We are a consumer brand that sells a floor-cleaning dock and has its products made under contract.
We need the robot vacuum mop that lives in that dock.

1. Vacuum and wet-mop hard floors in one run, with a fan rated at 10,000 Pa.
2. Pass under furniture with 95 mm of clearance, and weigh no more than 4.2 kg.
3. Run 4.3 hours in quiet mode from a 14.4 V pack, at 17 W on average, and travel at 0.25 m/s or more.
4. Cross carpet of 6 mm pile without wetting it, and sills of 8 mm.
5. Map rooms in the dark without taking pictures of the home. Stop at stairs.
6. Hold 150 ml of dust and 50 ml of water between visits to the dock.
7. Fit the dock as it stands:
   - Its cradle takes a round back of 164 mm radius.
   - It gives 20 V through two plates, each 21 x 5.6 mm, 70.5 mm above the floor and 34.5 mm either side of the rear centreline, with an infrared beacon between them.
   - It sucks dust from a port 40 mm wide, 38.5 to 66 mm high, on the right flank 43 degrees round from the tail.
   - It washes two round pads, 135 mm across, that the robot turns. Their centres are 136 mm apart and 99 mm behind the body's centre.
8. Survive a 100 N push on its top.
9. Let the owner free the main brush of hair and change the filter without tools.
10. Meet IEC 60335-2-2.
11. We expect 50,000 a year. It sells in the middle of the market, so cost matters, but not above reliability.
12. The maker is an injection moulder with a hand assembly line. Its presses take no more than two side slides on a body moulding, and the line has hand tools and bench machines but no robots.

---

The dock settles more than it seems to. It fixes the round back, the contacts, the dust port and two turning pads at the rear. I put the drive wheels on the body's centre line, so that the robot turns on the spot, with one caster at the front. The roller lies between the wheels, the battery ahead of it, and the bin above and behind it. The fan sits between the mop drives.

**Seeing out of a 95 mm robot**

A lidar needs no light and takes no pictures. The usual place is a turret on the roof. The scanning head is 11.6 mm tall, and on a lid at 85 mm it would reach 96.6 mm before it had a cover. So it goes inside the nose and looks through a 10 mm slot in the bumper, about 70 mm above the floor. The slot's ends lie 107 degrees to each side as the lidar sees them, so it covers some 210 degrees, less the shadows of a few thin posts. It is blind to the rear, and the robot has to turn to complete a map. The highest point is now the bumper's edge, at 86 mm.

**Keeping the balance with pads at the back**

The pads, their drives and the fan pull the weight rearward. A steel block of 30 x 55 x 30 mm in the nose weighs 0.39 kg and brings the centre of mass 15 mm ahead of the wheels. Without it that distance falls to about 4 mm, and a brisk start would rock the robot back onto its pads. With it the robot weighs 3.7 kg.

With the pads up, the caster carries 36.3 x 15 / 115.5 = 4.7 N and each wheel about 16 N. Pressing each pad down with 3 N leaves some 10 N a wheel, less the roller module's share, and the right one loses another 36.3 x 9 / 225 = 1.5 N, as the mass lies some 9 mm to the left. Grip is therefore thinnest while mopping. Whether it is enough on a wet floor stays open: the pads' drag has to be measured, and if the tyres slip, they need a softer compound or more weight over the axle.

**Wheels**

Each wheel hangs on an arm that is also its gear case. It pivots 57 mm ahead of the axle and drops 27 degrees, or 26 mm, so the tyre keeps touching when the body rides up. The spring gives about 5 N at the tyre, an estimate to be tested. It has to stay below the wheel's load while mopping, or the body would rise off its stops.

A brushed motor of 5 mN·m drives through 56:1. After gear losses that gives 0.2 N·m, or 5.7 N at a 35 mm tyre. At 82 rpm the robot travels at 0.30 m/s. To lift the 14 mm caster roller over an 8 mm sill takes about 4.7 x 2.1 = 10 N, and the two wheels give 11.4 N. The tyres then need 16 x 35 x 0.64 = 0.36 N·m each, which is within the 0.6 N·m peak, but they also need good grip on the sill's edge.

At that peak the last gear's teeth carry 0.6 / 0.0192 = 31 N. On a face of 5.5 mm and module 0.8 that is about 24 MPa against some 60 at yield, acceptable in acetal for short pulls. If the whole 100 N push lands over one wheel, the axle bends under 116 x 9.7 = 1,125 N·mm at its inner bearing. The weakest section is at the gear's flats just beyond, with about 56 MPa against a yield point above 300, which steel carries easily.

**Lifting a wet disc under a low deck**

I could raise each mop drive whole. Its motor already ends 1 mm under the deck, and the pads need more than 6 mm of lift, so there is no room. Only the disc moves. A hexagonal spindle slides through the last gear's hollow hub, and a small gear motor lifts it with a crank of 4.5 mm radius. The stroke is 9 mm: 7.5 mm lifts the pad, and over the last 1.5 mm the crank leaves the collar, so a spring alone sets the pressure. If spring and disc pull 7 N at the worst angle, the crank needs 7 x 4.5 = 32 mN·m, and the motor is rated at 40.

The spindle must not carry the torque. At 0.15 N·m its small hexagon would bear with some 55 N, and friction of about 11 N would hang the pad up. Four prongs at 12.3 mm radius cut that to about 2.4 N, below the spring's 3 N, though not by much, so the friction of wet, worn prongs has to be measured. A wet pad with a friction coefficient of 1 needs 2/3 x 3 x 0.0675 = 0.135 N·m, against 0.15 rated.

**Roller, side brush and air**

The roller's frame pivots ahead of it and floats up 7 degrees, nearly 5 mm at the roller, to ride over carpet. Its guard runs 5.5 mm above the floor, so its front edge climbs at 30 degrees to above the bottom cover's underside, and a sill lifts it instead of catching it. So close to the pivot that edge rises only to about 7 mm, so an 8 mm sill may have to lift the body a little too. The roller turns at 1,000 rpm with 0.054 N·m rated and 0.25 N·m peak. On deep pile that is modest. The side brush turns at 220 rpm.

A soft bellows joins the frame to the bin, so the bin's seal stays still while the frame moves. Air then passes the filter, a duct, the fan and a gallery behind the rear grille. The bin has a shelf over the roller and a sump behind it. That is about 59 ml below and 145 ml above, less 25 ml for the finger wells and a little for the inlet's kerb: 0.17 litres. The tank holds 1,530 mm² x 37.3 mm = 57 ml.

**Making it**

At 50,000 a year all the rigid plastics are injection moulded. The chassis and bottom cover enclose the battery, so they are PC-ABS V0. The chassis needs no slide, because its housings open downward and its bosses stand upward. Shell, bumper and bin take two slides each. Lid, ducts and hoods are ABS, and the gear cases PC-ABS for stiffness.

Five gearboxes share one motor pinion and one first gear, and all six share the second gear, so those small acetal tools earn their keep. Tyres and brush arms are moulded over their hubs, and the roller's blades over an aluminium tube. Axles are turned, mop spindles sawn from hexagon bar, gaskets die-cut. Motors, fan, lidar, pump, sensors, filter and the 5.2 Ah pack are bought.

**Wiring and assembly**

The main board lies in the nose with plugs round its edge. Leads to the rear pass beside the bin, behind a skirt. The leads of roller, keys and wall sensor have loops, so each is plugged in before its piece is seated. Hoses of 3 mm run from tank to pump and on to one nozzle above each pad.

The chassis is the tray for nearly everything. Ballast, caster and bumper spring go in first, then wheel modules and hoods, brush and mop drives, ducts, fan, tank, board and lidar. The shell closes on top and is screwed from below. Bumper, roller module, battery, cover, brush and pads follow, then bin and lid.

**Against the brief**

- Vacuum and mop in one run: fan, roller and pads run together, met. Fan: rated at 10,000 Pa, met. Suction at the floor is to be tested.
- Height 86 mm against 95 and mass 3.7 kg against 4.2: met.
- Run time: 74.9 Wh / 17 W = 4.4 h, which leaves little for ageing. At rated load the roller puts out 5.7 W and the two mops together as much, before losses, and at full power the fan alone takes 60 W. The 17 W average is to be tested, after a power budget for quiet mode; if that comes out higher, roller and mops must turn slower or the pack must grow.
- Speed: 0.30 m/s against 0.25, met.
- Carpet: pads hang 7.5 mm clear on the level, only 1.5 mm above the pile. To be tested, as a slight tilt uses that up.
- Sills: to be tested. With the caster on an 8 mm sill the body tips, and the pads' rear edge falls about 11.5 mm, so they brush the floor. On the level they hang 7.5 mm clear, so they also drag over the sill's top. The lift has to grow by more than 4 mm, with a longer crank, a lift motor rated above the 46 mN·m that this crank needs, and room above the disc, which helps on carpet too. The guard's front edge needs about 1 mm more rise.
- Mapping in the dark: met by the lidar, with its blind rear.
- Stairs: six cliff sensors, four ahead of the wheels and two behind. With the front four alone, reversing would rely on the map. The lidar looks straight over a stair's edge, so the robot could back off it and fall on someone below. The rear two look down outside the mop pads, 53 mm behind the axles and further out than the tyres, so they pass an edge before the wheels do, even at a slant. Straight back at 0.30 m/s that leaves 0.18 s to stop. Forward it is only 0.09 s, as the front pair leads the caster by 27.5 mm. Stopping is to be tested, and before release a test must show that they stop it at a stair in reverse.
- Dust 0.17 litres against 0.15 and water 57 ml against 50: met.
- Dock: the back has the 164 mm radius, and contacts, port and pads are at the given places, met. The port's flap swings some 22 mm out into the dock, and whether it has room there is to be asked of the buyer and tested; if not, its hinge must change.
- 100 N push: props lead it from the deck to the wheel hoods. To be tested.
- Service: the guard snaps off at about 30 N and frees the roller, and the bin's lid comes off over the filter once its two hooks are bent outward by hand. Met.
- IEC 60335-2-2: to be tested.
- Slides: two at most on a body moulding, as allowed, met. Volume: moulding suits 50,000 a year, but the hand line's minutes per robot have to be worked out. Reliability: not shown, and the brushed motors need a life test. Price: not costed.

One more compromise shows along walls. The pads reach 135 mm to the side and the bumper 166 mm, so a strip of some 30 mm stays unmopped. The dock fixes the pads, so the buyer must say whether that will do.

design.py (build123d, millimetres) builds the pieces and their assembly, and ends with product, the parts list, where each made piece names the folder of its shop programs. Its other words: bodies: what moves as one, the first standing still; joins: how the copies of a body hold; joints: a tree, each at 0 in the pose drawn; stops: copies that meet at the end of a range; couples: gears, screws, belts and cables; followers: pushed along until they touch; rolls: how it runs on the floor; springs: their two ends; cables: drawn only; order: each copy with the way it comes from, and how far; show: about six seconds of the product at work; along: threaded on before the wire is fixed; bends: pressed aside as the other moves; limbs: a latch, tab or flap that bends as part of its piece; yearly: how many are made in a year; spec: the ratings, loads, sizes and flows of such a product; drives: what moves each axis; tools: tool points with their payload. Part 1 of 5:

FILE: design.py
"""Robot vacuum mop, 330 x 86 mm, with its lidar in the nose and two lifting mop discs.

x points forward, y left, z up from the floor under the centre of the body. 
The dock is left out."""

import math

from build123d import *


# Mouldings
WALL = 2.2  # chassis, shell and lid
THIN = 2  # gear cases, ducts and bin
DRAFT = 0.6
FAR = 250  # beyond the robot
SIDES = (1, -1)  # left, right
HOOK_W, HOOK_L, HOOK_T, HOOK_BARB = 9, 11, 1.35, 0.7

# Thread-forming screws: pilot hole, clearance hole, boss
PILOT, CLEAR, BOSS = 2.3, 3.3, 6.4  # 2.9 mm
SMALL_PILOT, SMALL_CLEAR, SMALL_BOSS = 1.75, 2.6, 5.2  # 2.2 mm
SCREW_DEPTH, SMALL_DEPTH = 8.5, 5.8

# Upper shell and lid. Angles marked "aft" count from the tail toward the right flank.
SHELL_R, SHELL_FOOT, DECK = 164, 24, 82
NOSE_R = 157.5  # the front half lies inside the bumper
SHOULDER_X, SHOULDER_R = -8, 3  # where the wall steps in
RECESS_END_X, RECESS_FOOT, NOSE_SKIRT = 4, 33, 75
CEILING = DECK - WALL
LID_TOP, LID_INSET = 85, 0.7
GRILLE_ROWS = (31.2, 35.8, 40.4, 45)
GRILLE_PITCH, GRILLE_HOLES = 2, (2.4,) * 10 + (1.9, 1.8, 1.7, 1.5, 1.4, 1.4)  # degrees; diameters from the tail outward
SOUND_AFT, SOUND_PITCH, SOUND_ROWS, SOUND_HOLE = 71.1, 1.25, (50.8, 55.8, 60.8), 1.7
PANEL_HALF, PANEL_FOOT = 62.8, 54.3
PANEL_SCREWS, PANEL_EAR = [(-147, s * 54) for s in SIDES], 72
BEZEL_Z, BEZEL_H, BEACON_W, BEZEL_Y, BEZEL_W = 70.5, 13.5, 32, 34.5, 29
CONTACT_L, CONTACT_H, CONTACT_LEG, CONTACT_T, CONTACT_BEND = 21, 5.6, 6, 0.3, 0.6
FLAP_AFT, FLAP_W, FLAP_FOOT, FLAP_TOP, SEAM = 43, 40, 38.5, 66, 0.35
FLAP_HINGE, FLAP_SWING = (158.25, -8.7), 60  # out from the centre, along the wall
FLAP_KNUCKLE_TOP, FLAP_ARBOR_D, FLAP_ARBOR_TOP = 56, 4.1, 60
FLAP_COIL_R, FLAP_WIRE, FLAP_TURNS, FLAP_LEG, FLAP_SPRING_TURN = 2.4, 0.4, 5, 8, 4.2
FLAP_SPRING_Z, FLAP_SPRING_H = FLAP_KNUCKLE_TOP + FLAP_WIRE / 2, (FLAP_TURNS + 0.25) * (FLAP_WIRE + 0.05)
SCOOP_DEPTH, SCOOP_H = 1.2, 4.5
KEY_X, KEY_L, KEY_W, KEY_RIM = 73, 52, 18, 2.2
KEY_SCREW_Y, KEY_SWITCH_Y, KEY_BOARD_TOP, KEY_BOARD_T, KEY_FLANGE, KEY_TRAVEL = 31, 13, 76.2, 1.2, 78, 0.6
KEY_BOARD = (50, 86, 36)  # rear, front, half width
MAGNETS = [(x, s * y) for x, y in ((-108, 100), (100, 95)) for s in SIDES]
MAGNET_D, MAGNET_H, MAGNET_Z = 6, 2, 80.5
PILLARS = [(x, s * y) for x, y in ((-128.5, 76.5), (-76, 133), (-20, 152)) for s in SIDES] + [(24, -48), (24, 2)]
PILLAR_TOP, DECK_PROPS = 68, [(103, s * 19.5) for s in SIDES]
WELL_SKIRT, WELL_SKIRT_FOOT = 1.8, 57  # round the bin

# Bumper and its strip. Angles count from the nose.
BUMPER_R, BUMPER_WALL, BUMPER_TOP, BUMPER_END_X, BUMPER_TRAVEL = 164.6, 2.6, 86, 1.5, 4
STRIP_R, STRIP_FOOT, STRIP_TOP, STRIP_LEDGE_R = 166, 22.6, 32, 161.4
SLOT_FOOT, SLOT_TOP, SLOT_END, SLOT_POST, SLOT_POST_W = 64.3, 74.3, 66.7, 22, 3
FRONT_WINDOW = (68, 19, 45.5, 4)  # width, height, height of its middle, corner
SIDE_WINDOW, SIDE_WINDOW_X = (30, 26, 53.4, 1.5), 42.8
BUMPER_SCREW_R, BUMPER_SCREW_ANGLES, STRIKER_TOP = 160.4, (21, 56, 85), 48
FRONT_GUIDES, FLANK_GUIDES = [(101, 112), (127, -83)], [(20, s * 151.2) for s in SIDES]
GUIDES, GUIDE_D, GUIDE_TOP, GUIDE_WASHER = FRONT_GUIDES + FLANK_GUIDES, 5.6, STRIP_TOP + 0.3, (12, 0.8)
NOSE_PIN_X, NOSE_PIN_D = 155.8, 4  # the bumper slides along this pin and swings about it
BUMPER_SWING, SWING_TRAVEL = 0.85, 2.3  # a knock on a flank turns it so many degrees, and moves its nose so far back
UPPER_STOPS, LOWER_STOP_Y = (-35, 0, 35), 13  # these take the bumper's knocks
LEAF_X, LEAF_FOOT, LEAF_H, LEAF_T, LEAF_FLAT, LEAF_ARM, LEAF_ANGLE, LEAF_BEND = 149.5, 32.6, 5, 0.3, 9, 33.5, 10.3, 2
BUMP_SWITCH, STRIKER_L, STRIKER_W = (133.3, 67.2, 41), 6.4, 6

# Chassis
BELLY, BELLY_R, BOWL_R, BOWL_KNEE = 13, 137, 158, 20.3
STEP_X, REAR_FLOOR, FLOOR_R = -29.5, 24.5, 161.3
FLOOR = REAR_FLOOR + WALL
BAY_HALF, BAY_FRONT, BAY_CORNER_X, BAY_NARROW, BAY_ROOF = 99.3, 48, 39.7, 72, 50  # roller bay
BATTERY = (37, 133, 37)  # eight 18650 cells, 4S2P
BATTERY_X, BATTERY_Y, BATTERY_ROOF = 69.4, 15, 51.7
BATTERY_SOCKET, PLUG_BAY = (-9, 7), (22, 13)  # on the pack's right end; room for its plug and the slack of its lead
COVER_SCREWS = [(55, -90), (55, 91), (95, -39), (95, 60)]
BALLAST, BALLAST_AT, BALLAST_PITCH = (30, 55, 30), (109, 59.5, 22), 36
CLIFFS, CLIFF_BODY, CLIFF_SEAT = [Pos(x, s * y) * Rot(0, 0, turn) for x, y, turn in ((143, 29, 0), (83, 124.8, 90)) for s in SIDES], (6, 11), 23.5
REAR_CLIFFS, REAR_CLIFF_SEAT = [Pos(-53, s * 142) * Rot(0, 0, 90) for s in SIDES], REAR_FLOOR + 2  # outside the mop pads; they guard the robot in reverse
CLIFF_SETS = (CLIFFS, CLIFF_SEAT), (REAR_CLIFFS, REAR_CLIFF_SEAT)
CARPET_AT, CARPET_D, CARPET_SEAT = (62, -77), 14, 15.2
FRONT_SENSOR_SCREWS, FRONT_SENSOR_FOOT = [(139, s * 12) for s in SIDES], 39
SPEAKER_R, SPEAKER_EAR, SPEAKER_SEAT = 153, 18, 46
BOARD_Z, BOARD_T = 55, 1.6
BOARD_OUTLINE = [(40, -84), (100, -84), (100, -24), (91, -24), (91, 24), (136, 24), (136, 62), (103, 95), (82, 95), (82, 84), (47, 84), (47, 22), (40, 22)]
BOARD_SCREWS = [(44, 17), (44.5, -78), (77.5, -58), (131, 52), (87, 91)]
PLUGS = {  # x, y and the way its mouth points; None: upward
    "battery": (68, -84, -90), "right loom": (92, -84, -90), "carpet": (100, -70, 0), "side brush": (100, -52.5, 0), "lidar": (100, -30, 0),
    "front sensor": (136, 32, 0), "left loom": (119.5, 78.5, 45),
    "right wheel": (55, -66, None), "right mop": (45, -68, None), "right lift": (45, -56, None), "speaker": (45, -45.5, None), "charge": (45, -36, None),
    "dock": (45, -26, None), "keys": (45, -16, None), "fan": (45, 0.5, None), "roller": (54, 15, None), "pump": (53, 26, None), "left lift": (53, 37, None),
    "left mop": (53, 56, None), "left wheel": (53, 72, None),
    "left rear cliff": (53, 64, None), "right rear cliff": (51, -76, None),
}
KEY_PLUG_Y = -16

# Lidar and its dark bay
LIDAR_X, LIDAR_D, LIDAR_EAR, LIDAR_SEAT, LIDAR_HEAD = 112, 34, 15.5, 57, 65.2
TRAY_X, TRAY_R, TRAY_FOOT, TRAY_T, TRAY_TOP, TRAY_POST = 60, 155, 63, 1.6, 74.5, 50
TRAY_SCREWS = [(55, s * y) for y in (48, 110) for s in SIDES]

# Gearing, shared by wheels, mops and side brush
FIRST = (0.5, 12, 44)  # module, teeth of the pinion, teeth of the wheel
SECOND = (0.6, 13, 50)
LAST_MODULE, LAST_PINION = 0.8, 12
WHEEL_TEETH, SPINDLE_TEETH, ROLLER_TEETH, ROLLER_PINION = 48, 42, 32, 16
SHIFT, BACKLASH = 0.3, 0.14  # in modules
CASE_DEPTH, CASE_WALL, GEAR_ROOM = 13.2, 1.8, 1  # heights in a gearbox count from the motor's seat
CASE_OUT, EAR_T, MOTOR_PAD, COVER_BOSS = CASE_DEPTH + THIN, 1.6, 2.4, SMALL_BOSS + 0.3
HUB_FOOT, LOW_FOOT, LOW_TOP, HIGH_FOOT, HIGH_TOP, HUB_TOP = 2.3, 2.6, 8.1, 8.6, 12.4, 12.9
PIN_D, PIN_L, PIN_FOOT, BUSH_L, REGISTER_H = 2, 16, 0.6, 4, 4
MOTOR_D, MOTOR_L, SHORT_MOTOR_L, MOTOR_BOSS, MOTOR_SHAFT, MOTOR_SCREW, MOTOR_END_R = 24.4, 30.8, 18.5, 6.4, 2, 8.5, 14.5
BIG_MOTOR_D, BIG_MOTOR_L, BIG_MOTOR_BOSS, BIG_MOTOR_SHAFT, BIG_MOTOR_SCREW = 27.7, 37.8, 10, 2.3, 8
AXLE_D, AXLE_FLAT, AXLE_TIP_D = 6, 2.3, 4
AXLE_END, AXLE_SEAT, AXLE_GROOVE, AXLE_STEP, AXLE_TIP = -10, -3, 11.2, 13, 17
GROOVE_D, GROOVE_W = 4, 0.8  # for a DIN 6799 clip
TAPPED, TAP_DRILLED = 5.5, 7.5  # M3 holes in steel

# Wheels
WHEEL_R, TYRE_W, TRACK, RIM_R, TREAD_BLOCKS, TREAD_DEPTH = 35, 17, 225, 30, 24, 2
ARM_Y, ARM_DROP, SLEEVE_L, TRUNNION_D = 122.2, 27, 24, 8
ARM_EARS = [(u, s * v) for u, v in ((-20.3, 13), (33, 19.5)) for s in SIDES]
WELL = (-38.8, 72.8, 101.5, 143)  # rear, front, inner, outer
WELL_STEP_X, WELL_STEP_Y, HOOD_TOP, HOOD_STEP_X, HOOD_NOSE = 49.5, 137.9, 74, 46, 54
HOOD_SCREWS, HOOD_EAR_W, HOOD_GUSSET_H, HOOD_PROPS = [(-45.5, 117), (79, 117)], 9.6, 14, (-32, 38)
SPRING_POST_X, SPRING_Y, SPRING_Z, SPRING_FROM, SPRING_TO, SPRING_D, SPRING_WIRE = -42, 133.9, 64, -44, 52, 7, 0.7
LUG_BACK, LUG_FACE, TAIL_TOP, DROP_SWITCH, DROP_PRESS = 47, 53, 1.5, (54, 124.8), 10

# Caster
CASTER_X, CASTER_TRAIL, CASTER_R, CASTER_W, FORK_R, FORK_TOP, CASTER_WELL_R, CASTER_ROOF = 122, 6.5, 14, 18, 23, 31.5, 24, 33.5
STEM_D, STEM_FOOT, STEM_TOP, SLEEVE_TOP, SLEEVE_EAR = 5, 29.5, 49, 46, 11
STEM_HEAD, STEM_GROOVE = (7, 1.2), SLEEVE_TOP + 0.3
SLEEVE_FOOT, CASTER_PIN_D, CASTER_PIN_L = CASTER_ROOF + WALL + 2, 3, 24

# Main roller
ROLLER_R, ROLLER_Y, ROLLER_L, CORE_D, CORE_WALL, ROLLER_FINS, FIN_ANGLE, FIN_TWIST = 20, -8, 160, 20, 1, 4, 25, 40
FRAME_FOOT, FRAME_ENDS, FRAME_HALF, FRAME_PIVOT, FRAME_ARMS, FRAME_FLOAT = 7.5, (-94.5, 77), 25, (39, 22), (-62, 18), 7
FRAME_SAG = 2  # degrees that the frame can fall, so that the floor carries the roller
CHIMNEY, CHIMNEY_TOP = (-15, 1, -33, 17), 45
BOOT_COLLAR, BOOT_FOLD, BOOT_WALL, BOOT_FLANGE, BOOT_SQUEEZE = 1.8, (0.4, 2.6), 0.95, (5.6, 0.8), 1.2  # its folds and flange count outward from the chimney
ROLLER_TRAIN_ANGLE, ROLLER_EARS, ROLLER_MOUNTS, MOUNT_L = 52, [(25, 20.6), (25, -20.6), (55, 0)], [(14, 23), (14, -23)], 6
ROLLER_HEX, ROLLER_PIN_L = 8.2, 12
SLEEVE_HALF, CORE_KEY, CORE_KEY_DEPTH = ROLLER_L / 2 - 4, 3, 2.2
GUARD_HOOKS, GUARD_STOP, MOUTH_HALF, LIP_FOOT = (-52, 42), 6, 17, 0.3
RAMP_X, RAMP_END_Y, RAMP_ANGLE = (26, 37), 70, 30  # the guard's front rises above the bottom cover's underside

# Side brush
BRUSH_AT, BRUSH_R, BRUSH_ARMS, BRUSH_PHASE, BRUSH_HUB_R, BRUSH_HUB_FOOT, BRUSH_HUB_TOP = (97, -97), 72, 3, -10, 12.5, 11.3, 17.5
BRUSH_SEAT, BRUSH_HEADINGS, DISH_R, DISH_TOP = 39, (93, 50, 50), (31, 18), 19
BRUSH_SCREWS, BRUSH_COVER_SCREWS = [(74.5, -86), (136, -45), (104, -35)], [(95, -119), (125, -36)]

# Mops
MOP_X, MOP_Y, PAD_R, PAD_TOP, MOP_LIFT, CARRIER_R = -99, 68, 67.5, 17, 7.5, 61
CARRIER_FOOT, CARRIER_TOP, CARRIER_SOCKET = 11.5, 21.5, 13.5
CARRIER_RECESS_D, CARRIER_SEAT = 6.4, CARRIER_FOOT + 2.4  # the screw's head lies flush, clear of the floor
SPINDLE_FOOT = CARRIER_SEAT + THIN
MOP_SEAT, MOP_HEADING, MOP_HEX, JOURNAL_D, HUB_END = 46, 224, 5, 9.85, 22
MOP_EARS, MOP_COVER_SCREWS = [(u, s * v) for u, v in ((4, 23.4), (38, 20)) for s in SIDES], [(21, s * 20) for s in SIDES]
CRANK_U, CRANK_H, CRANK_PIN_D, LIFT_MOTOR_U, CLAMP_U, CLAMP_V = 9.5, 9.5, 3.5, 14.5, 19, 9
CRANK_LUG_R, CRANK_LUG_W = 8.6, 3
MOP_STROKE = MOP_LIFT + 1.5  # the crank leaves the collar once the pad is down, and the spring presses
COLLAR_Z = MOP_SEAT + CRANK_H + MOP_STROKE / 2 + CRANK_PIN_D / 2
DRIVER_HEX, DRIVER_Z = 8.2, MOP_SEAT - HUB_END - THIN
PRONGS, PRONG_R, PRONG_W, PRONG_FOOT = 4, (11.4, 13.2), 4.5, 10.2
MOP_SPRING_D, MOP_SPRING_WIRE, SEAL_Z = 11.5, 0.7, CASE_DEPTH + BUSH_L + 1

# Air and water
BIN, BIN_SUMP_X, BIN_FOOT, BIN_SHELF, BIN_TOP = (-58, 5, -70, 70), -33, 28, 56.5, 78.5
BIN_LID, BIN_LEDGE, PORT_X = BIN_TOP + 1, 1.2, (BIN[0] + BIN_SUMP_X) / 2
FILTER_W, FILTER_H, FILTER_T = 72, 48, 9
FILTER_PORT, DIRT_PORT, VALVE = (62, 26, 49), (13.4, 21, 43.6), (16.4, 29, 46.1)  # width, height, height of the middle
VALVE_T, VALVE_ROOT, VALVE_SWING = 0.25, 5, 40
KERB_TOP, INLET_FLAP, INLET_FLAP_ROOT, INLET_FLAP_SWING = BIN_SHELF + 7, (17.6, 50, 0.5), 3, 65
GRIP_X, GRIP_HALF, WELL_W, WELL_DEPTH, GRIP_LIP = (-42, -16.5), 26, 26, 15, 8  # a finger well on each side of the bar
FAN_X, FAN_R, FAN_FOOT, FAN_TOP, FAN_EYE = -102, 33, 47, 76, 28
FAN_SCREWS, FAN_TAIL_SCREW = [(-78, s * 28) for s in SIDES], (-144, 0)
DUCT_MOUTH_X, DUCT_TOP, PLENUM_TOP, PLENUM_HALF = -60.2, 45.5, 67, 37
OUTLET_X, OUTLET_TOP, OUTLET_SILL, OUTLET_SCREWS = -136.5, 62, 48, [(-137, 67), (-133.5, 0), (-137, -67)]
GALLERY_R, GALLERY_HALF, GALLERY_WALL = 156.3, 86.7, 1.5  # spreads the exhaust behind the whole grille
OUTLET_SEAL_R, OUTLET_SEAL_HALF, OUTLET_SEAL_T = (159.1, 162.4), GALLERY_HALF - 0.4, 3
CHANNEL_MOUTH_Y, CHANNEL_TOP, CHANNEL_SCREWS = -72.2, 69, [(-68, -77), (-58, -109), (-86, -122)]
CHANNEL = [(-33, -65), (-58, -65), (-58, -74), (-84, -91), (-104, -90.5), (-116, -87), (-150, -87), (-108, -139), (-94, -121), (-70, -116), (-46, -96), (-33, -90)]
GASKET_T, FAN_RING, BATTERY_FOAM = 4, (FAN_EYE + 10, 2.3), (18, 103, 1)
FILTER_FRAME, PORT_FRAME = (2 * PLENUM_HALF, PLENUM_TOP - FLOOR - 1, 4.5), (25, CHANNEL_TOP - FLOOR - 1, 3.5)  # width, height, rim
SEAL_FRAME, LID_FRAME = (FILTER_W, FILTER_H, 3.5), (BIN[1] - BIN[0] + 2, BIN[3] - BIN[2] + 2, 3)
THIN_FOAM, THIN_FOAM_GAP = 1.5, 1
MAT_L, MAT_HALF, MAT_HEAD = (DUCT_MOUTH_X - 2) - (FAN_X - 19.5), (22.5, PLENUM_HALF + 0.5), 6.5  # under the fan duct
MAT = [(x, s * y) for s in SIDES for x, y in [(-MAT_L / 2, MAT_HALF[0]), (MAT_L / 2 - MAT_HEAD, MAT_HALF[0]), (MAT_L / 2 - MAT_HEAD, MAT_HALF[1]), (MAT_L / 2, MAT_HALF[1])][::s]]
MAT_PLACE = Pos(DUCT_MOUTH_X - 2 - MAT_L / 2, 0)
TANK, TANK_TOP, FILLER_AT, FILLER_D, HOSE_AT = [(-52, 92), (-52, 125), (-96, 125), (-117, 103), (-117, 92)], 66, (-82, 109), 14, (-59, 107)
FILLER_DISH_D, FILLER_HOLE, FILLER_RING = 32, FILLER_D + 5, (27, 3)  # the dish in the deck, and the foam between it and the tank
FILLER_TOP = TANK_TOP + THIN + FILLER_RING[1] - 1 + WALL
PUMP_AT, PUMP_EAR, PUMP_SEAT, NOZZLES, NOZZLE_TOP = (-55.5, 81.5), 17, 33, [(-66, s * 50) for s in SIDES], 35


# ---------------------------------------------------------------- outlines and features

def polar(r, angle, centre=(0, 0)):
    return centre[0] + r * math.cos(math.radians(angle)), centre[1] + r * math.sin(math.radians(angle))


def heading(a, b):
    return math.degrees(math.atan2(b[1] - a[1], b[0] - a[0]))


def lean(height):
    """How far the draft moves a wall over this height."""
    return height * math.tan(math.radians(DRAFT))


def shell_r(z):
    return SHELL_R - lean(z - SHELL_FOOT)


def bumper_r(z):
    return BUMPER_R - lean(BUMPER_TOP - z)


def both(points):
    return [(x, s * y) for s in SIDES for x, y in points]


def on(place, points):
    """Points of a placed piece, seen from above."""
    return [tuple((place * Pos(*p)).position)[:2] for p in points]


def rect(x0, x1, y0, y1, r=0):
    with BuildSketch() as outline:
        with Locations(((x0 + x1) / 2, (y0 + y1) / 2)):
            Rectangle(abs(x1 - x0), abs(y1 - y0))
        if r:
            fillet(outline.vertices(), r)
    return outline.sketch


def pad(centre, w, h, r=0):
    return rect(centre[0] - w / 2, centre[0] + w / 2, centre[1] - h / 2, centre[1] + h / 2, r)


def discs(points, d):
    with BuildSketch() as outline:
        with Locations(*points):
            Circle(d / 2)
    return outline.sketch


def disc(d, centre=(0, 0)):
    return discs([centre], d)


def hexagon(across):
    with BuildSketch() as outline:
        RegularPolygon(across / 2, 6, major_radius=False)
    return outline.sketch


def figure(points, r=0, grow=0):
    """A polygon with rounded corners, grown or shrunk all round."""
    if sum(a[0] * b[1] - a[1] * b[0] for a, b in zip(points, [*points[1:], points[0]])) < 0:
        points = points[::-1]
    with BuildSketch() as outline:
        Polygon(*points, align=None)
        if grow:
            offset(amount=grow, kind=Kind.INTERSECTION, mode=Mode.REPLACE)
        if r:
            fillet(outline.vertices(), r)
    return outline.sketch


def chain(circles):
    """Circles (centre, radius) in a row, each joined to the next by their tangents."""
    links = []
    for (a, ra), (b, rb) in zip(circles, circles[1:]):
        way = heading(a, b)
        side = math.degrees(math.acos((ra - rb) / math.dist(a, b)))
        with BuildSketch() as link:
            with BuildLine():
                ThreePointArc(polar(ra, way + side, a), polar(ra, way + 180, a), polar(ra, way - side, a))
                Line(polar(ra, way - side, a), polar(rb, way - side, b))
                ThreePointArc(polar(rb, way - side, b), polar(rb, way, b), polar(rb, way + side, b))
                Line(polar(rb, way + side, b), polar(ra, way + side, a))
            make_face()
        links.append(link.sketch)
    return sum(links[1:], links[0])


def oval(a, b, d):
    return chain([(a, d / 2), (b, d / 2)])


def block(outline, z0, z1, draft=DRAFT, mode=Mode.ADD, plane=Plane.XY):
    """Extrudes the outline from z0 to z1; it narrows on the way by the draft."""
    faces = [plane.offset(z0) * face for face in outline.faces()]
    faces = [face if face.normal_at().dot(plane.z_dir) * (z1 - z0) > 0 else -face for face in faces]
    return extrude(faces, abs(z1 - z0), taper=draft, mode=mode)


def plate(outline, z0, z1, mode=Mode.ADD, plane=Plane.XY):
    return block(outline, z0, z1, 0, mode, plane)


def pocket(outline, z0, z1, draft=DRAFT, plane=Plane.XY):
    return block(outline, z0, z1, draft, Mode.SUBTRACT, plane)


def opening(outline, z0, z1, plane=Plane.XY):
    return block(outline, z0, z1, 0, Mode.SUBTRACT, plane)


def bosses(points, d, z0, z1, mode=Mode.ADD):
    """Drafted posts from z0 to z1, d across at z1."""
    return block(discs(points, d + 2 * lean(abs(z1 - z0))), z0, z1, mode=mode)


def holes(points, d, z0, z1):
    return opening(discs(points, d), z0, z1)


def pilots(points, d, mouth, floor):
    """Drafted holes for thread-forming screws."""
    return pocket(discs(points, d + 0.04), mouth, floor)


def turned(profile, centre=(0, 0), mode=Mode.ADD):
    """Revolves a profile of (radius, height) about an upright axis."""
    return revolve(Pos(*centre) * (Plane.XZ * figure(profile)), Axis((*centre, 0), (0, 0, 1)), mode=mode)


def seat(centre, d, mouth, floor, lead=0.7, taper=0):
    """A seat for a bush or seal, with a lead-in at its mouth."""
    step = math.copysign(lead, floor - mouth)
    return turned([(0, mouth), (d / 2 + lead / 2, mouth), (d / 2, mouth + step), (d / 2 - taper, floor), (0, floor)], centre, Mode.SUBTRACT)


def snug(d):
    """The seat for a pressed bush: under 1 % tight."""
    return d - min(0.008 * d, 0.09)


def tapped(centre, mouth, way):
    """A blind M3 hole with the drill's point."""
    depths = ((0, 0), (1.5, 0), (1.5, TAPPED), (1.25, TAPPED), (1.25, TAP_DRILLED), (0, TAP_DRILLED + 0.75))
    return turned([(r, mouth + way * depth) for r, depth in depths], centre, Mode.SUBTRACT)


def band(radius, inner, outer, z0, z1, mode=Mode.ADD):
    """A ring that follows a drafted wall: from inner to outer, counted from radius(z)."""
    return turned([(radius(z0) + inner, z0), (radius(z0) + outer, z0), (radius(z1) + outer, z1), (radius(z1) + inner, z1)], mode=mode)


def hook_window(place, z0, z1, mode=Mode.SUBTRACT):
    """Lets the mould's steel reach a hook's barb through the plate."""
    taper = lean(abs(z1 - z0) + THIN)
    return block(place * rect(-HOOK_BARB - 0.9, 0.05 + taper, -HOOK_W / 2 - 0.3, HOOK_W / 2 + 0.3), z0 - math.copysign(THIN, z1 - z0), z1, mode=mode)


def hooks(places, z0, z1):
    """Snap hooks that rise from a plate at z0 and catch at z1. Each place is the foot of a hook's inner face, with x pointing away from what it catches."""
    way = math.copysign(1, z1 - z0)
    side = figure([(-HOOK_BARB, z0), (HOOK_T, z0), (HOOK_T - 0.2, z1 + 2 * way), (0.3, z1 + 2 * way), (-HOOK_BARB, z1 + 0.4 * way)])
    for place in places:
        flanks = block(place * rect(-3, 3, -HOOK_W / 2, HOOK_W / 2), z0, z1 + 2 * way, mode=Mode.PRIVATE)
        add(plate(side, -HOOK_W, HOOK_W, Mode.PRIVATE, Plane(place * Plane.XZ.location)) & flanks)
        hook_window(place, z0, z1)


def mirrored(piece):
    with BuildPart() as other:
        add(piece)
        mirror(about=Plane.XZ, mode=Mode.REPLACE)
    return other.part


ACROSS = Plane.XZ  # sketch x and z; heights count toward the right
ALONG = Plane.YZ  # sketch y and z; heights count toward the nose


# ---------------------------------------------------------------- gear trains

def spacing(module, a, b):
    return module * (a + b) / 2


def train(teeth, headings=(0, 0, 0)):
    """Centres of output, second gear, first gear and motor."""
    centres = [(0, 0)]
    for gap, way in zip((spacing(LAST_MODULE, LAST_PINION, teeth), spacing(*SECOND), spacing(*FIRST)), headings):
        centres.append(polar(gap, way, centres[-1]))
    return centres


def stages(teeth):
    """Teeth of wheel and pinion in each mesh, from the output to the motor."""
    return [(teeth, LAST_PINION), (SECOND[2], SECOND[1]), (FIRST[2], FIRST[1])]


def meshed(centres, meshes, phase=0):
    """The place of each gear, turned so that its teeth stand in the gaps of the one before."""
    turns = [phase]
    for a, b, (wheel, pinion) in zip(centres, centres[1:], meshes):
        way = heading(a, b)
        turns.append(way + 180 - (180 - (way - turns[-1]) * wheel) / pinion)
    return [Pos(*centre) * Rot(0, 0, turn) for centre, turn in zip(centres, turns)]


def ratio(meshes):
    return math.prod(wheel / pinion for wheel, pinion in meshes)


def case_r(module, teeth):
    return module * (teeth / 2 + 1 - SHIFT) + GEAR_ROOM + CASE_WALL


WHEEL_TRAIN, MOP_TRAIN = train(WHEEL_TEETH), train(SPINDLE_TEETH)
BRUSH_TRAIN = train(SPINDLE_TEETH, [-way for way in BRUSH_HEADINGS])
ROLLER_MESHES = [(ROLLER_TEETH, LAST_PINION), (SECOND[2], ROLLER_PINION)]
ROLLER_TRAIN = [(0, 0), (u := spacing(LAST_MODULE, *ROLLER_MESHES[0]), 0), (u + spacing(SECOND[0], *ROLLER_MESHES[1]), 0)]
ARM_L = WHEEL_TRAIN[3][0]

# Each gearbox has its motor's seat on z = 0 and its output on the z axis.
DOWN = Rot(180, 0, 0)
ARMS = [Pos(0, s * ARM_Y, WHEEL_R) * Rot(-90 * s, 0, 0) for s in SIDES]
MOP_BOXES = [Pos(MOP_X, s * MOP_Y, MOP_SEAT) * Rot(0, 0, s * MOP_HEADING) * DOWN for s in SIDES]
BRUSH_BOX = Pos(*BRUSH_AT, BRUSH_SEAT) * DOWN
ROLLER_BOX = Pos(0, FRAME_ENDS[1], ROLLER_R) * Rot(0, -ROLLER_TRAIN_ANGLE, 0) * Rot(-90, 0, 0)
BRUSH_EARS, BRUSH_COVER_EARS = on(BRUSH_BOX.inverse(), BRUSH_SCREWS), on(BRUSH_BOX.inverse(), BRUSH_COVER_SCREWS)
MOP_SCREWS = [point for box in MOP_BOXES for point in on(box, MOP_EARS)]
FLANK = Rot(0, 0, 180 + FLAP_AFT)  # x out through the dust flap, y along the wall toward the nose
FLAP_PIN = on(FLANK, [FLAP_HINGE])[0]
FLAP_COIL = FLANK * Pos(*FLAP_HINGE) * Rot(0, 0, -FLAP_SPRING_TURN)
SPEAKER = Rot(0, 0, 180 + SOUND_AFT) * Pos(SPEAKER_R, 0, SPEAKER_SEAT)
SPEAKER_SCREWS = on(SPEAKER, [(0, s * SPEAKER_EAR) for s in SIDES])
BUMPER_SCREWS = both([polar(BUMPER_SCREW_R, angle) for angle in BUMPER_SCREW_ANGLES])
LIDAR_SCREWS = both([(LIDAR_X + s * LIDAR_EAR, LIDAR_EAR) for s in SIDES])
SLEEVE_SCREWS = [(CASTER_X + s * SLEEVE_EAR, 0) for s in SIDES]
BALLAST_SCREWS = [(BALLAST_AT[0], BALLAST_AT[1] + s * BALLAST_PITCH / 2) for s in SIDES]
PUMP_SCREWS = [(PUMP_AT[0] + s * PUMP_EAR, PUMP_AT[1]) for s in SIDES]
DUCT_SCREWS = FAN_SCREWS + OUTLET_SCREWS + CHANNEL_SCREWS
KEY_SCREWS = [(KEY_X, s * KEY_SCREW_Y) for s in SIDES]
SWITCH_PITCH, SWITCH_T, LEVER_HINGE, LEVER_L, LEVER_LIFT, LEVER_SWING = 6.5, 5.8, (-5.4, 5.3), 15.5, 14.5, 12.5  # 13 x 6 microswitch


# ---------------------------------------------------------------- the skin

def body_outline(inset=0):
    """Plan of shell and lid: the full circle behind the shoulders, a smaller one ahead."""
    rear = disc(2 * (SHELL_R - inset)) & rect(-FAR, SHOULDER_X - inset, -FAR, FAR)
    with BuildSketch() as outline:
        add(rear + disc(2 * (NOSE_R - inset)))
        corners = [v for v in outline.vertices() if abs(v.X - SHOULDER_X + inset) < 0.01]
        fillet([v for v in corners if abs(v.Y) > NOSE_R], max(SHOULDER_R - inset, 1.6))
    return outline.sketch


def key_outline(grow=0):
    reach = (KEY_L - KEY_W) / 2
    return oval((KEY_X, -reach), (KEY_X, reach), KEY_W + 2 * grow)


def dust_port(inset, mode):
    """The flap's opening. Its edges slope, as the flap's front swings out and its rear in; the front one lies along the mould's slide."""
    slope, sections = math.tan(math.radians(90 - FLAP_AFT - 3)), []
    edge = math.sqrt(shell_r(FLAP_TOP) ** 2 - (FLAP_W / 2) ** 2)
    for out in (edge - 6, edge + 4):
        flare = (out - edge) * 0.03 - inset
        rear, front, taper = -FLAP_W / 2 + (out - edge) * 0.55 + inset * 1.1, FLAP_W / 2 + (out - edge) * slope - inset * 1.4, lean(FLAP_TOP - FLAP_FOOT)
        outline = figure([(rear, FLAP_FOOT - flare), (front + taper, FLAP_FOOT - flare), (front - taper, FLAP_TOP + flare), (rear + taper, FLAP_TOP + flare)], 2 - inset)
        sections.append(FLANK * (ALONG.offset(out) * outline))
    return loft(sections, ruled=True, mode=mode)


def bumper_stop(radius, height):
    """Plan, at its foot, of a drafted stop that meets this radius of the bumper at the end of its travel."""
    return disc(2 * (radius + lean(height) - 0.02), (-BUMPER_TRAVEL, 0))


def shell_room():
    return block(body_outline(WALL), SHELL_FOOT, CEILING, mode=Mode.PRIVATE)


def make_upper_shell():
    grille = [(s * (k + 0.5) * GRILLE_PITCH, d) for s in SIDES for k, d in enumerate(GRILLE_HOLES)]
    sound = [(-SHELL_R * math.cos(math.radians(SOUND_AFT + k * SOUND_PITCH)), z) for k in range(-2, 3) for z in SOUND_ROWS]
    bin_well = lambda grow=0: rect(BIN[0] - 2 - grow, BIN[1] + 2 + grow, BIN[2] - 4 - grow, BIN[3] + 4 + grow, 6 + grow)
    stops = sum((Rot(0, 0, angle) * rect(NOSE_R - 2, BUMPER_R, -4, 4) for angle in UPPER_STOPS), Sketch())
    with BuildPart() as shell:
        block(body_outline(), SHELL_FOOT, DECK)
        block(stops & bumper_stop(bumper_r(NOSE_SKIRT) - BUMPER_WALL, NOSE_SKIRT - SHELL_FOOT), SHELL_FOOT, CEILING)
        add(shell_room(), mode=Mode.SUBTRACT)
        pocket(rect(RECESS_END_X, FAR, -FAR, FAR), SHELL_FOOT, NOSE_SKIRT, 3)  # the bumper covers the front
        pocket(disc(2 * BOWL_R + 1.2), SHELL_FOOT, RECESS_FOOT)
        opening(rect(-PANEL_HALF, PANEL_HALF, PANEL_FOOT, CEILING - 0.2, 2), -140, -FAR, ALONG)
        for rear, foot in ((BIN[0] + 5, CHANNEL_TOP + 0.6), (BIN_SUMP_X + 3, WELL_SKIRT_FOOT)):  # a skirt keeps the cables out of the bin's way
            block(bin_well(WELL_SKIRT) & rect(rear, FAR, -FAR, FAR), CEILING, foot)
        pocket(bin_well(lean(DECK - WELL_SKIRT_FOOT)), WELL_SKIRT_FOOT, DECK)
        pocket(chimney_outline(10), WELL_SKIRT_FOOT, KERB_TOP)  # clear of the bellows
        bosses(PILLARS, BOSS + 0.6, CEILING, PILLAR_TOP)
        bosses(PANEL_SCREWS, SMALL_BOSS, CEILING, PANEL_EAR + THIN)
        bosses(TRAY_SCREWS, SMALL_BOSS, CEILING, TRAY_TOP)
        bosses(KEY_SCREWS, SMALL_BOSS, CEILING, KEY_BOARD_TOP)
        bosses(MAGNETS, MAGNET_D + 7, CEILING, MAGNET_Z - MAGNET_H - 1.6)
        block(disc(FILLER_DISH_D + 2 * WALL, FILLER_AT), CEILING, FILLER_TOP - WALL)  # catches what is spilt, and leaves room for fingers
        pocket(disc(FILLER_DISH_D, FILLER_AT), DECK, FILLER_TOP)
        for x0, x1, y in ((12, 46, -24), (12, 46, 14), (-66, 42, -92)):  # deck ribs
            block(rect(x0, x1, y - 0.7, y + 0.7), CEILING, CEILING - 3)
        holes(PILLARS, PILOT, PILLAR_TOP, PILLAR_TOP + SCREW_DEPTH + 1.5)
        holes(PANEL_SCREWS + TRAY_SCREWS + KEY_SCREWS, SMALL_PILOT, PANEL_EAR, DECK)
        holes(MAGNETS, MAGNET_D + 4, DECK, MAGNET_Z - 0.2)
        holes(MAGNETS, MAGNET_D + 0.1, DECK, MAGNET_Z - 0.2 - MAGNET_H)
        holes([FILLER_AT], FILLER_HOLE, FILLER_TOP - WALL, FILLER_TOP)
        opening(key_outline(0.15), CEILING, DECK)
        opening(sum((discs([(SHELL_R * math.sin(math.radians(a)), z) for z in GRILLE_ROWS], d) for a, d in grille), Sketch()), -135, -FAR, ALONG)
        opening(discs(sound, SOUND_HOLE), 145, FAR, ACROSS)
        dust_port(0, Mode.SUBTRACT)
        opening(figure([(shell_r(DECK) - 2 * SCOOP_DEPTH, DECK + SCOOP_H), (shell_r(DECK) + SCOOP_DEPTH, DECK - 2 * SCOOP_H), (SHELL_R + 3, DECK + SCOOP_H)]),
                -FLAP_W, FLAP_W, Plane(FLANK * ACROSS.location))  # finger scoop under the lid's edge
    return shell.part


def make_lid():
    under = LID_TOP - WALL
    with BuildPart() as lid:
        block(body_outline(LID_INSET), DECK, LID_TOP, 2)
        fillet(lid.faces().sort_by(Axis.Z)[-1].edges(), 1.2)
        opening(body_outline(LID_INSET + 2), DECK, under)
        plate(sum((rect(x - 0.6, x + 0.6, -120, 120) for x in (-68, 20, 48)), Sketch()), under, DECK)  # ribs that lie on the deck
        plate(discs(MAGNETS, MAGNET_D + 3.2), under, MAGNET_Z)
        holes(MAGNETS, MAGNET_D + 0.1, MAGNET_Z, MAGNET_Z + MAGNET_H)
        opening(key_outline(0.3), DECK, LID_TOP)
    return lid.part


def make_key_rim():
    with BuildPart() as rim:
        plate(pad((KEY_X, 0), KEY_W + 6, 2 * KEY_SCREW_Y + 10, 4), KEY_FLANGE, CEILING)
        block(key_outline(), CEILING, LID_TOP + 0.2)
        pocket(key_outline(-KEY_RIM), LID_TOP + 0.2, KEY_FLANGE)
        opening(key_outline(-KEY_RIM + 1), KEY_FLANGE, CEILING)  # takes the key's flange
        holes(KEY_SCREWS, SMALL_BOSS + 0.5, KEY_FLANGE, CEILING)
    return rim.part


def make_key():
    foot = KEY_FLANGE + KEY_TRAVEL
    with BuildPart() as key:
        plate(key_outline(-KEY_RIM + 0.7) & pad((KEY_X, 0), KEY_W, KEY_L - 2 * KEY_RIM + 0.2), foot, CEILING)  # flats at its ends leave room for the gate
        block(key_outline(-KEY_RIM - 0.3), CEILING, LID_TOP)
        fillet(key.faces().sort_by(Axis.Z)[-1].edges(), 0.5)
        pocket(key_outline(-KEY_RIM - 1.8), foot, LID_TOP - 1.8)
        bosses([(KEY_X, s * KEY_SWITCH_Y) for s in SIDES], 2.4, LID_TOP - 1.8, CEILING)  # plungers
    return key.part


def make_keypad():
    """Silicone sheet with two domes that lift the key and press the switches."""
    with BuildPart() as keypad:
        plate(pad((KEY_X, 0), KEY_W + 6, 2 * KEY_SCREW_Y + 10, 4), KEY_BOARD_TOP, KEY_FLANGE + 0.2)
        plate(key_outline(-KEY_RIM + 1), KEY_FLANGE, KEY_FLANGE + 0.2, Mode.SUBTRACT)
        for s in SIDES:
            dome = (KEY_X, s * KEY_SWITCH_Y)
            turned([(0, KEY_FLANGE), (4.4, KEY_FLANGE), (2.2, CEILING + 0.2), (0, CEILING + 0.2)], dome)
            turned([(0, KEY_BOARD_TOP), (4.4, KEY_BOARD_TOP), (3.8, KEY_FLANGE - 0.2), (2.8, KEY_FLANGE + 0.4), (0, KEY_FLANGE + 0.4)], dome, Mode.SUBTRACT)
        holes(KEY_SCREWS, SMALL_BOSS + 0.4, KEY_BOARD_TOP, CEILING)
    return keypad.part


def rear_openings(grow=0):
    """Beacon window in the middle, a contact bezel on each side."""
    return sum((pad((y, BEZEL_Z), w + 2 * grow, BEZEL_H + 2 * grow, r + grow) for y, w, r in ((0, BEACON_W, 2), (BEZEL_Y, BEZEL_W, 2.8), (-BEZEL_Y, BEZEL_W, 2.8))), Sketch())


def make_contact_panel():
    with BuildPart() as panel:
        band(shell_r, -WALL, 0, PANEL_FOOT, CEILING)
        for x, y in PANEL_SCREWS:  # slotted ears
            ear = block(pad((y, PANEL_EAR + THIN / 2), 8, THIN + 2 * lean(9)), x - 9, x + 4, mode=Mode.PRIVATE, plane=ALONG)
            add(ear & band(shell_r, -20, -1, PANEL_FOOT, CEILING, Mode.PRIVATE))
            opening(oval((x, y), (x + 8, y), SMALL_CLEAR), PANEL_EAR - 1, PANEL_EAR + THIN + 1)
        plate(rect(-PANEL_HALF + SEAM, PANEL_HALF - SEAM, PANEL_FOOT + SEAM, CEILING - 0.4, 2 - SEAM), 0, -FAR, Mode.INTERSECT, ALONG)
        opening(rear_openings(0.15), 0, -FAR, ALONG)
    return panel.part


def make_rear_window():
    """One infrared-passing moulding gives the beacon window and both contact bezels."""
    pads = band(shell_r, -WALL - 0.1, 0, PANEL_FOOT, CEILING, Mode.PRIVATE) & plate(rear_openings(), 0, -FAR, Mode.PRIVATE, ALONG)
    rib = CONTACT_H - 2 * CONTACT_T + 0.04
    with BuildPart() as window:
        band(shell_r, -WALL - 1.3, -WALL, PANEL_FOOT, CEILING)
        plate(pad((0, BEZEL_Z), 2 * BEZEL_Y + BEZEL_W + 1.6, BEZEL_H + 2.6, 2), 0, -FAR, Mode.INTERSECT, ALONG)
        add(pads)
        for s in SIDES:  # each contact grips a rib between two slots
            pocket(sum((pad((s * (BEZEL_Y - 0.5), BEZEL_Z + k * (rib / 2 + 0.6 - lean(8))), CONTACT_L + 1.8, 1.2) for k in SIDES), Sketch()), -SHELL_R, -150, plane=ALONG)
            add(band(shell_r, -0.6, 1, PANEL_FOOT, CEILING, Mode.PRIVATE) & plate(pad((s * (BEZEL_Y - 0.5), BEZEL_Z), CONTACT_L + 1.2, rib + 1), 0, -FAR, Mode.PRIVATE, ALONG), mode=Mode.SUBTRACT)
    return window.part


def make_charging_contact():
    """A channel, its face on z = 0 and its legs toward +z."""
    outer = rect(-CONTACT_H / 2, CONTACT_H / 2, 0, 2 * CONTACT_LEG, CONTACT_BEND + CONTACT_T)
    inner = rect(-CONTACT_H / 2 + CONTACT_T, CONTACT_H / 2 - CONTACT_T, CONTACT_T, 2 * CONTACT_LEG, CONTACT_BEND)
    with BuildPart() as contact:
        plate((outer - inner) & rect(-CONTACT_H, CONTACT_H, -1, CONTACT_LEG), -CONTACT_L / 2, CONTACT_L / 2, plane=ALONG)
    return contact.part


def make_dust_flap():
    back = shell_r(FLAP_TOP - 8) - WALL - 0.3 + lean(10)  # it touches the channel's stop
    foot = FLAP_FOOT + SEAM + 0.2
    with BuildPart() as flap:
        turned([(back - lean(30), FLAP_FOOT - 2), (shell_r(FLAP_FOOT - 2), FLAP_FOOT - 2), (shell_r(FLAP_TOP + 2), FLAP_TOP + 2), (back, FLAP_TOP + 2)])
        dust_port(SEAM, Mode.INTERSECT)
        block(FLANK * oval(FLAP_HINGE, (FLAP_HINGE[0] + 1.6, FLAP_HINGE[1]), 5.4), foot, FLAP_KNUCKLE_TOP)
        bosses([FLAP_PIN], FLAP_ARBOR_D + 2.2, FLAP_TOP, FLAP_KNUCKLE_TOP, Mode.SUBTRACT)
        block(disc(FLAP_ARBOR_D, FLAP_PIN), FLAP_KNUCKLE_TOP, FLAP_ARBOR_TOP)  # carries the spring
        for end in (foot, FLAP_ARBOR_TOP):
            bosses([FLAP_PIN], PIN_D + 0.1, end, FLAP_KNUCKLE_TOP, Mode.SUBTRACT)
        seat(FLAP_PIN, PIN_D + 0.3, foot, foot + 1)
    return flap.part


def make_flap_spring():
    """Torsion spring about z: one leg along -y, the other along -x."""
    height = FLAP_SPRING_H
    with BuildPart() as spring:
        plate(disc(2 * FLAP_COIL_R + FLAP_WIRE) - disc(2 * FLAP_COIL_R - FLAP_WIRE), -FLAP_WIRE / 2, height + FLAP_WIRE / 2)
        plate(disc(FLAP_WIRE - 0.02, (FLAP_COIL_R, 0)), 0, FLAP_LEG, plane=ACROSS)
        plate(disc(FLAP_WIRE - 0.02, (FLAP_COIL_R, height)), 0, -FLAP_LEG, plane=ALONG)
    return spring.part


def front_window_outline(grow=0):
    w, h, z, r = FRONT_WINDOW
    return pad((0, z), w + 2 * grow, h + 2 * grow, r + grow)


def side_window_outline(grow=0):
    w, h, z, r = SIDE_WINDOW
    return pad((SIDE_WINDOW_X, z), w + 2 * grow, h + 2 * grow, r + grow)


def make_bumper():
    flare = 0.15  # draft of the slot's sills
    slot = turned([(BUMPER_R - 4, SLOT_FOOT + flare), (BUMPER_R + 1, SLOT_FOOT - flare), (BUMPER_R + 1, SLOT_TOP + flare), (BUMPER_R - 4, SLOT_TOP - flare)], mode=Mode.PRIVATE)
    fan = figure([(0, 0), polar(FAR, -SLOT_END), (FAR, 0), polar(FAR, SLOT_END)])
    for s in SIDES:
        fan -= pad((FAR / 2 + 100, s * BUMPER_R * math.sin(math.radians(SLOT_POST))), FAR, SLOT_POST_W)
    with BuildPart() as bumper:
        band(bumper_r, -BUMPER_WALL, 0, STRIP_TOP, BUMPER_TOP)
        fillet(bumper.faces().sort_by(Axis.Z)[-1].edges(), 0.6)
        block(rect(BUMPER_END_X, FAR, -FAR, FAR), STRIP_TOP, BUMPER_TOP, mode=Mode.INTERSECT)
        bosses(BUMPER_SCREWS, SMALL_BOSS, STRIP_TOP, STRIP_TOP + 7.5)
        for x, y in BUMPER_SCREWS[::len(BUMPER_SCREW_ANGLES)]:  # ribs whose wide heads strike the switches
            face = x - STRIKER_L - lean(STRIKER_TOP - STRIP_TOP) / 2
            block(rect(face + 1, x + 2, y - 1, y + 1, 0.6), STRIP_TOP, STRIKER_TOP)
            block(rect(face, face + 2, y - STRIKER_W / 2, y + STRIKER_W / 2, 0.6), STRIP_TOP, STRIKER_TOP)
        holes(BUMPER_SCREWS, SMALL_PILOT, STRIP_TOP, STRIP_TOP + SMALL_DEPTH)
        add(slot & plate(fan, SLOT_FOOT - 1, SLOT_TOP + 1, Mode.PRIVATE), mode=Mode.SUBTRACT)
        opening(front_window_outline(0.15), 150, FAR, ALONG)
        opening(side_window_outline(0.15), 145, FAR, ACROSS)
    return bumper.part


def pane(outline, plane, back):
    """A dark pane, flush outside, with a glue flange inside the bumper."""
    glass = band(bumper_r, -BUMPER_WALL, 0, STRIP_TOP, BUMPER_TOP, Mode.PRIVATE) & block(outline(), back, STRIP_R, mode=Mode.PRIVATE, plane=plane)
    with BuildPart() as window:
        band(bumper_r, -BUMPER_WALL - 1.1, -BUMPER_WALL, STRIP_TOP, BUMPER_TOP)
        plate(outline(1.6) - outline(-1.4), 0, FAR, Mode.INTERSECT, plane)
        add(glass)
    return window.part


def make_front_window():
    return pane(front_window_outline, ALONG, 155)


def make_side_window():
    return pane(side_window_outline, ACROSS, 148)

def make_bumper_strip():
    ledge, r, inside = STRIP_TOP - THIN, GUIDE_D / 2, disc(2 * STRIP_LEDGE_R + 2)
    with BuildPart() as strip:
        turned([(STRIP_R - 2, STRIP_FOOT), (STRIP_R - 0.8, STRIP_FOOT), (STRIP_R - 0.15, STRIP_FOOT + 0.7), (STRIP_R, ledge), (STRIP_R, STRIP_TOP - 0.5), (STRIP_R - 0.5, STRIP_TOP),
                (STRIP_LEDGE_R, STRIP_TOP), (STRIP_LEDGE_R, ledge), (STRIP_R - 2.2, ledge)])
        plate(rect(BUMPER_END_X, FAR, -FAR, FAR), STRIP_FOOT, STRIP_TOP, Mode.INTERSECT)
        plate(discs(BUMPER_SCREWS, 6.4), ledge, STRIP_TOP)
        # Tabs with windows for the chassis posts hold the bumper against its spring, and let it slide and swing.
        for x, y in FRONT_GUIDES:
            plate(rect(x - r - 2.2, x + 30, y - r - 3.2, y + r + 3.2, 4) & inside, ledge, STRIP_TOP)
            opening(rect(x - r, x + r + BUMPER_TRAVEL + 0.3, y - r - 1, y + r + 1, 2.5), ledge, STRIP_TOP)
        for x, y in FLANK_GUIDES:
            out, swing = math.copysign(1, y), (NOSE_PIN_X - x - SWING_TRAVEL) * math.radians(BUMPER_SWING)
            plate(rect(x - r - 3.2, x + 13, y - out * 3.4, y + out * 20, 1) & inside, ledge, STRIP_TOP)
            opening(rect(x - r, x + r + BUMPER_TRAVEL + 0.8, y - out * 10, y + out * (r + swing + 0.03), 2), ledge, STRIP_TOP)
        plate(rect(NOSE_PIN_X - 0.8, STRIP_R, -8, 8, 0.6) & inside, ledge, STRIP_TOP)  # a fork for the nose pin, with a rib under its root
        block(rect(BOWL_R + BUMPER_TRAVEL + 0.2, STRIP_R - 1.6, -12, 12), ledge, FLOOR)
        opening(oval((NOSE_PIN_X - 3, 0), (NOSE_PIN_X + BUMPER_TRAVEL + 0.2, 0), NOSE_PIN_D + 0.3), ledge, STRIP_TOP)
        holes(BUMPER_SCREWS, 3.1, ledge, STRIP_TOP)  # wide enough for the two mouldings' shrinkage
    return strip.part


def leaf_tip():
    """Where the bumper spring's left arm ends, on its front face."""
    return polar(LEAF_ARM, 90 - LEAF_ANGLE, polar(LEAF_BEND, 180 - LEAF_ANGLE, (LEAF_X + LEAF_T + LEAF_BEND, LEAF_FLAT)))


def make_bumper_spring():
    """A leaf whose two arms push the bumper out."""
    centre, r = (LEAF_X + LEAF_T + LEAF_BEND, LEAF_FLAT), LEAF_BEND + LEAF_T
    with BuildPart() as leaf:
        with BuildSketch(Plane.XY.offset(LEAF_FOOT)):
            with BuildLine():
                inner, outer = CenterArc(centre, LEAF_BEND, 180, -LEAF_ANGLE), CenterArc(centre, r, 180, -LEAF_ANGLE)
                Polyline(inner @ 1, leaf_tip(), polar(LEAF_T, 180 - LEAF_ANGLE, leaf_tip()), outer @ 1)
                Polyline(outer @ 0, (LEAF_X, 0), (LEAF_X + LEAF_T, 0), inner @ 0)
            make_face()
            mirror(about=Plane.XZ)
        extrude(amount=LEAF_H)
    return leaf.part


def make_lidar_bay():
    """The black floor and back wall that the slot shows."""
    top, rim = TRAY_FOOT + TRAY_T, disc(2 * TRAY_R)
    with BuildPart() as bay:
        plate(rim & rect(TRAY_X, FAR, -FAR, FAR), TRAY_FOOT, top)
        block(rim & rect(TRAY_X, TRAY_X + THIN, -FAR, FAR), top, TRAY_TOP)
        for s in SIDES:  # thin posts steady its rim against the deck
            block(Rot(0, 0, s * TRAY_POST) * rect(TRAY_R - 3.4, TRAY_R - 1, -1.1, 1.1), top, CEILING)
        for x, y in TRAY_SCREWS:
            plate(disc(8, (x, y)) + rect(x, TRAY_X + 1, y - 4, y + 4), TRAY_TOP - THIN, TRAY_TOP)
            plate(rect(TRAY_X, TRAY_X + 1, y - 4, y + 4), top, TRAY_TOP)
        for x, y in both([DROP_SWITCH]):  # these keep the switches on their pegs
            block(rect(x + 1.5, TRAY_X + 1, y - 1, y + 1), top, HOOD_NOSE + SWITCH_T + 0.1)
        bosses(both([(BUMP_SWITCH[0] + 2.6, BUMP_SWITCH[1])]), 2.4, TRAY_FOOT, BUMP_SWITCH[2] + SWITCH_T + 0.1)
        holes(TRAY_SCREWS, SMALL_CLEAR, TRAY_FOOT, TRAY_TOP)
        opening(sum((oval((LIDAR_X, 0), prop, 6.4) for prop in DECK_PROPS), disc(LIDAR_D + 2, (LIDAR_X, 0))), TRAY_FOOT, top)
    return bay.part


# ---------------------------------------------------------------- the chassis

def well_outline(side, grow=0):
    x0, x1, y0, y1 = WELL
    corners = [(x0, y0), (x1, y0), (x1, WELL_STEP_Y), (WELL_STEP_X, WELL_STEP_Y), (WELL_STEP_X, y1), (x0, y1)]
    return figure([(x, side * y) for x, y in corners], 1 + grow / 2, grow)


def bay_outline(grow=0):
    half = [(STEP_X, BAY_HALF), (BAY_CORNER_X, BAY_HALF), (BAY_CORNER_X, BAY_NARROW), (BAY_FRONT, BAY_NARROW)]
    return figure(half + [(x, -y) for x, y in half[::-1]], 1.5 + grow / 2, grow)


def battery_outline(grow=0):
    """The pack's pocket, with the bay for its plug."""
    x0, x1, y0, y1 = BATTERY_X - BATTERY[0] / 2 - 1.1, BATTERY_X + BATTERY[0] / 2 + 1.1, BATTERY_Y - BATTERY[1] / 2 - 1.1, BATTERY_Y + BATTERY[1] / 2 + 1.1
    return figure([(x0, y1), (x0, y0 - PLUG_BAY[1]), (x0 + PLUG_BAY[0], y0 - PLUG_BAY[1]), (x0 + PLUG_BAY[0], y0), (x1, y0), (x1, y1)], 2 + grow / 2, grow)


def cliff_outlines(grow, r, places=CLIFFS):
    return sum((place * pad((0, 0), CLIFF_BODY[0] + 2 * grow, CLIFF_BODY[1] + 2 * grow, r) for place in places), Sketch())


def chimney_outline(grow=0):
    return rect(CHIMNEY[0] - grow, CHIMNEY[1] + grow, CHIMNEY[2] - grow, CHIMNEY[3] + grow, 4 + grow)


def saddles(side):
    """The wheel arm's two bearings, half in the chassis and half in the hood."""
    opening(disc(2 * MOTOR_END_R - 0.1, (ARM_L, WHEEL_R)), -side * (WELL[2] - 3), -side * (WELL[2] + 1), ACROSS)
    opening(disc(TRUNNION_D + 0.3, (ARM_L, WHEEL_R)), -side * (WELL_STEP_Y - 1), -side * (WELL_STEP_Y + 4), ACROSS)


def bowl():
    """The shell of the chassis, filled level with its rear floor, less the room in its front half."""
    outline = (disc(2 * FLOOR_R) & rect(-FAR, SHOULDER_X - WALL - 0.5, -FAR, FAR)) + disc(2 * BOWL_R)
    room = turned([(0, BELLY + WALL), (BELLY_R - 0.4, BELLY + WALL), (BOWL_R - WALL - 0.3, BOWL_KNEE + 1.7), (BOWL_R - WALL, FLOOR), (0, FLOOR)], mode=Mode.PRIVATE)
    room &= block(rect(STEP_X + WALL, FAR, -FAR, FAR), FLOOR, BELLY, mode=Mode.PRIVATE)
    room -= turned([(0, BELLY), (DISH_R[0] + 0.5, BELLY), (DISH_R[0] + 0.5, BELLY + WALL), (DISH_R[1] + 0.5, DISH_TOP + WALL), (0, DISH_TOP + WALL)], BRUSH_AT, Mode.PRIVATE)
    plate(outline, BELLY, FLOOR)
    add(room, mode=Mode.SUBTRACT)
    return outline
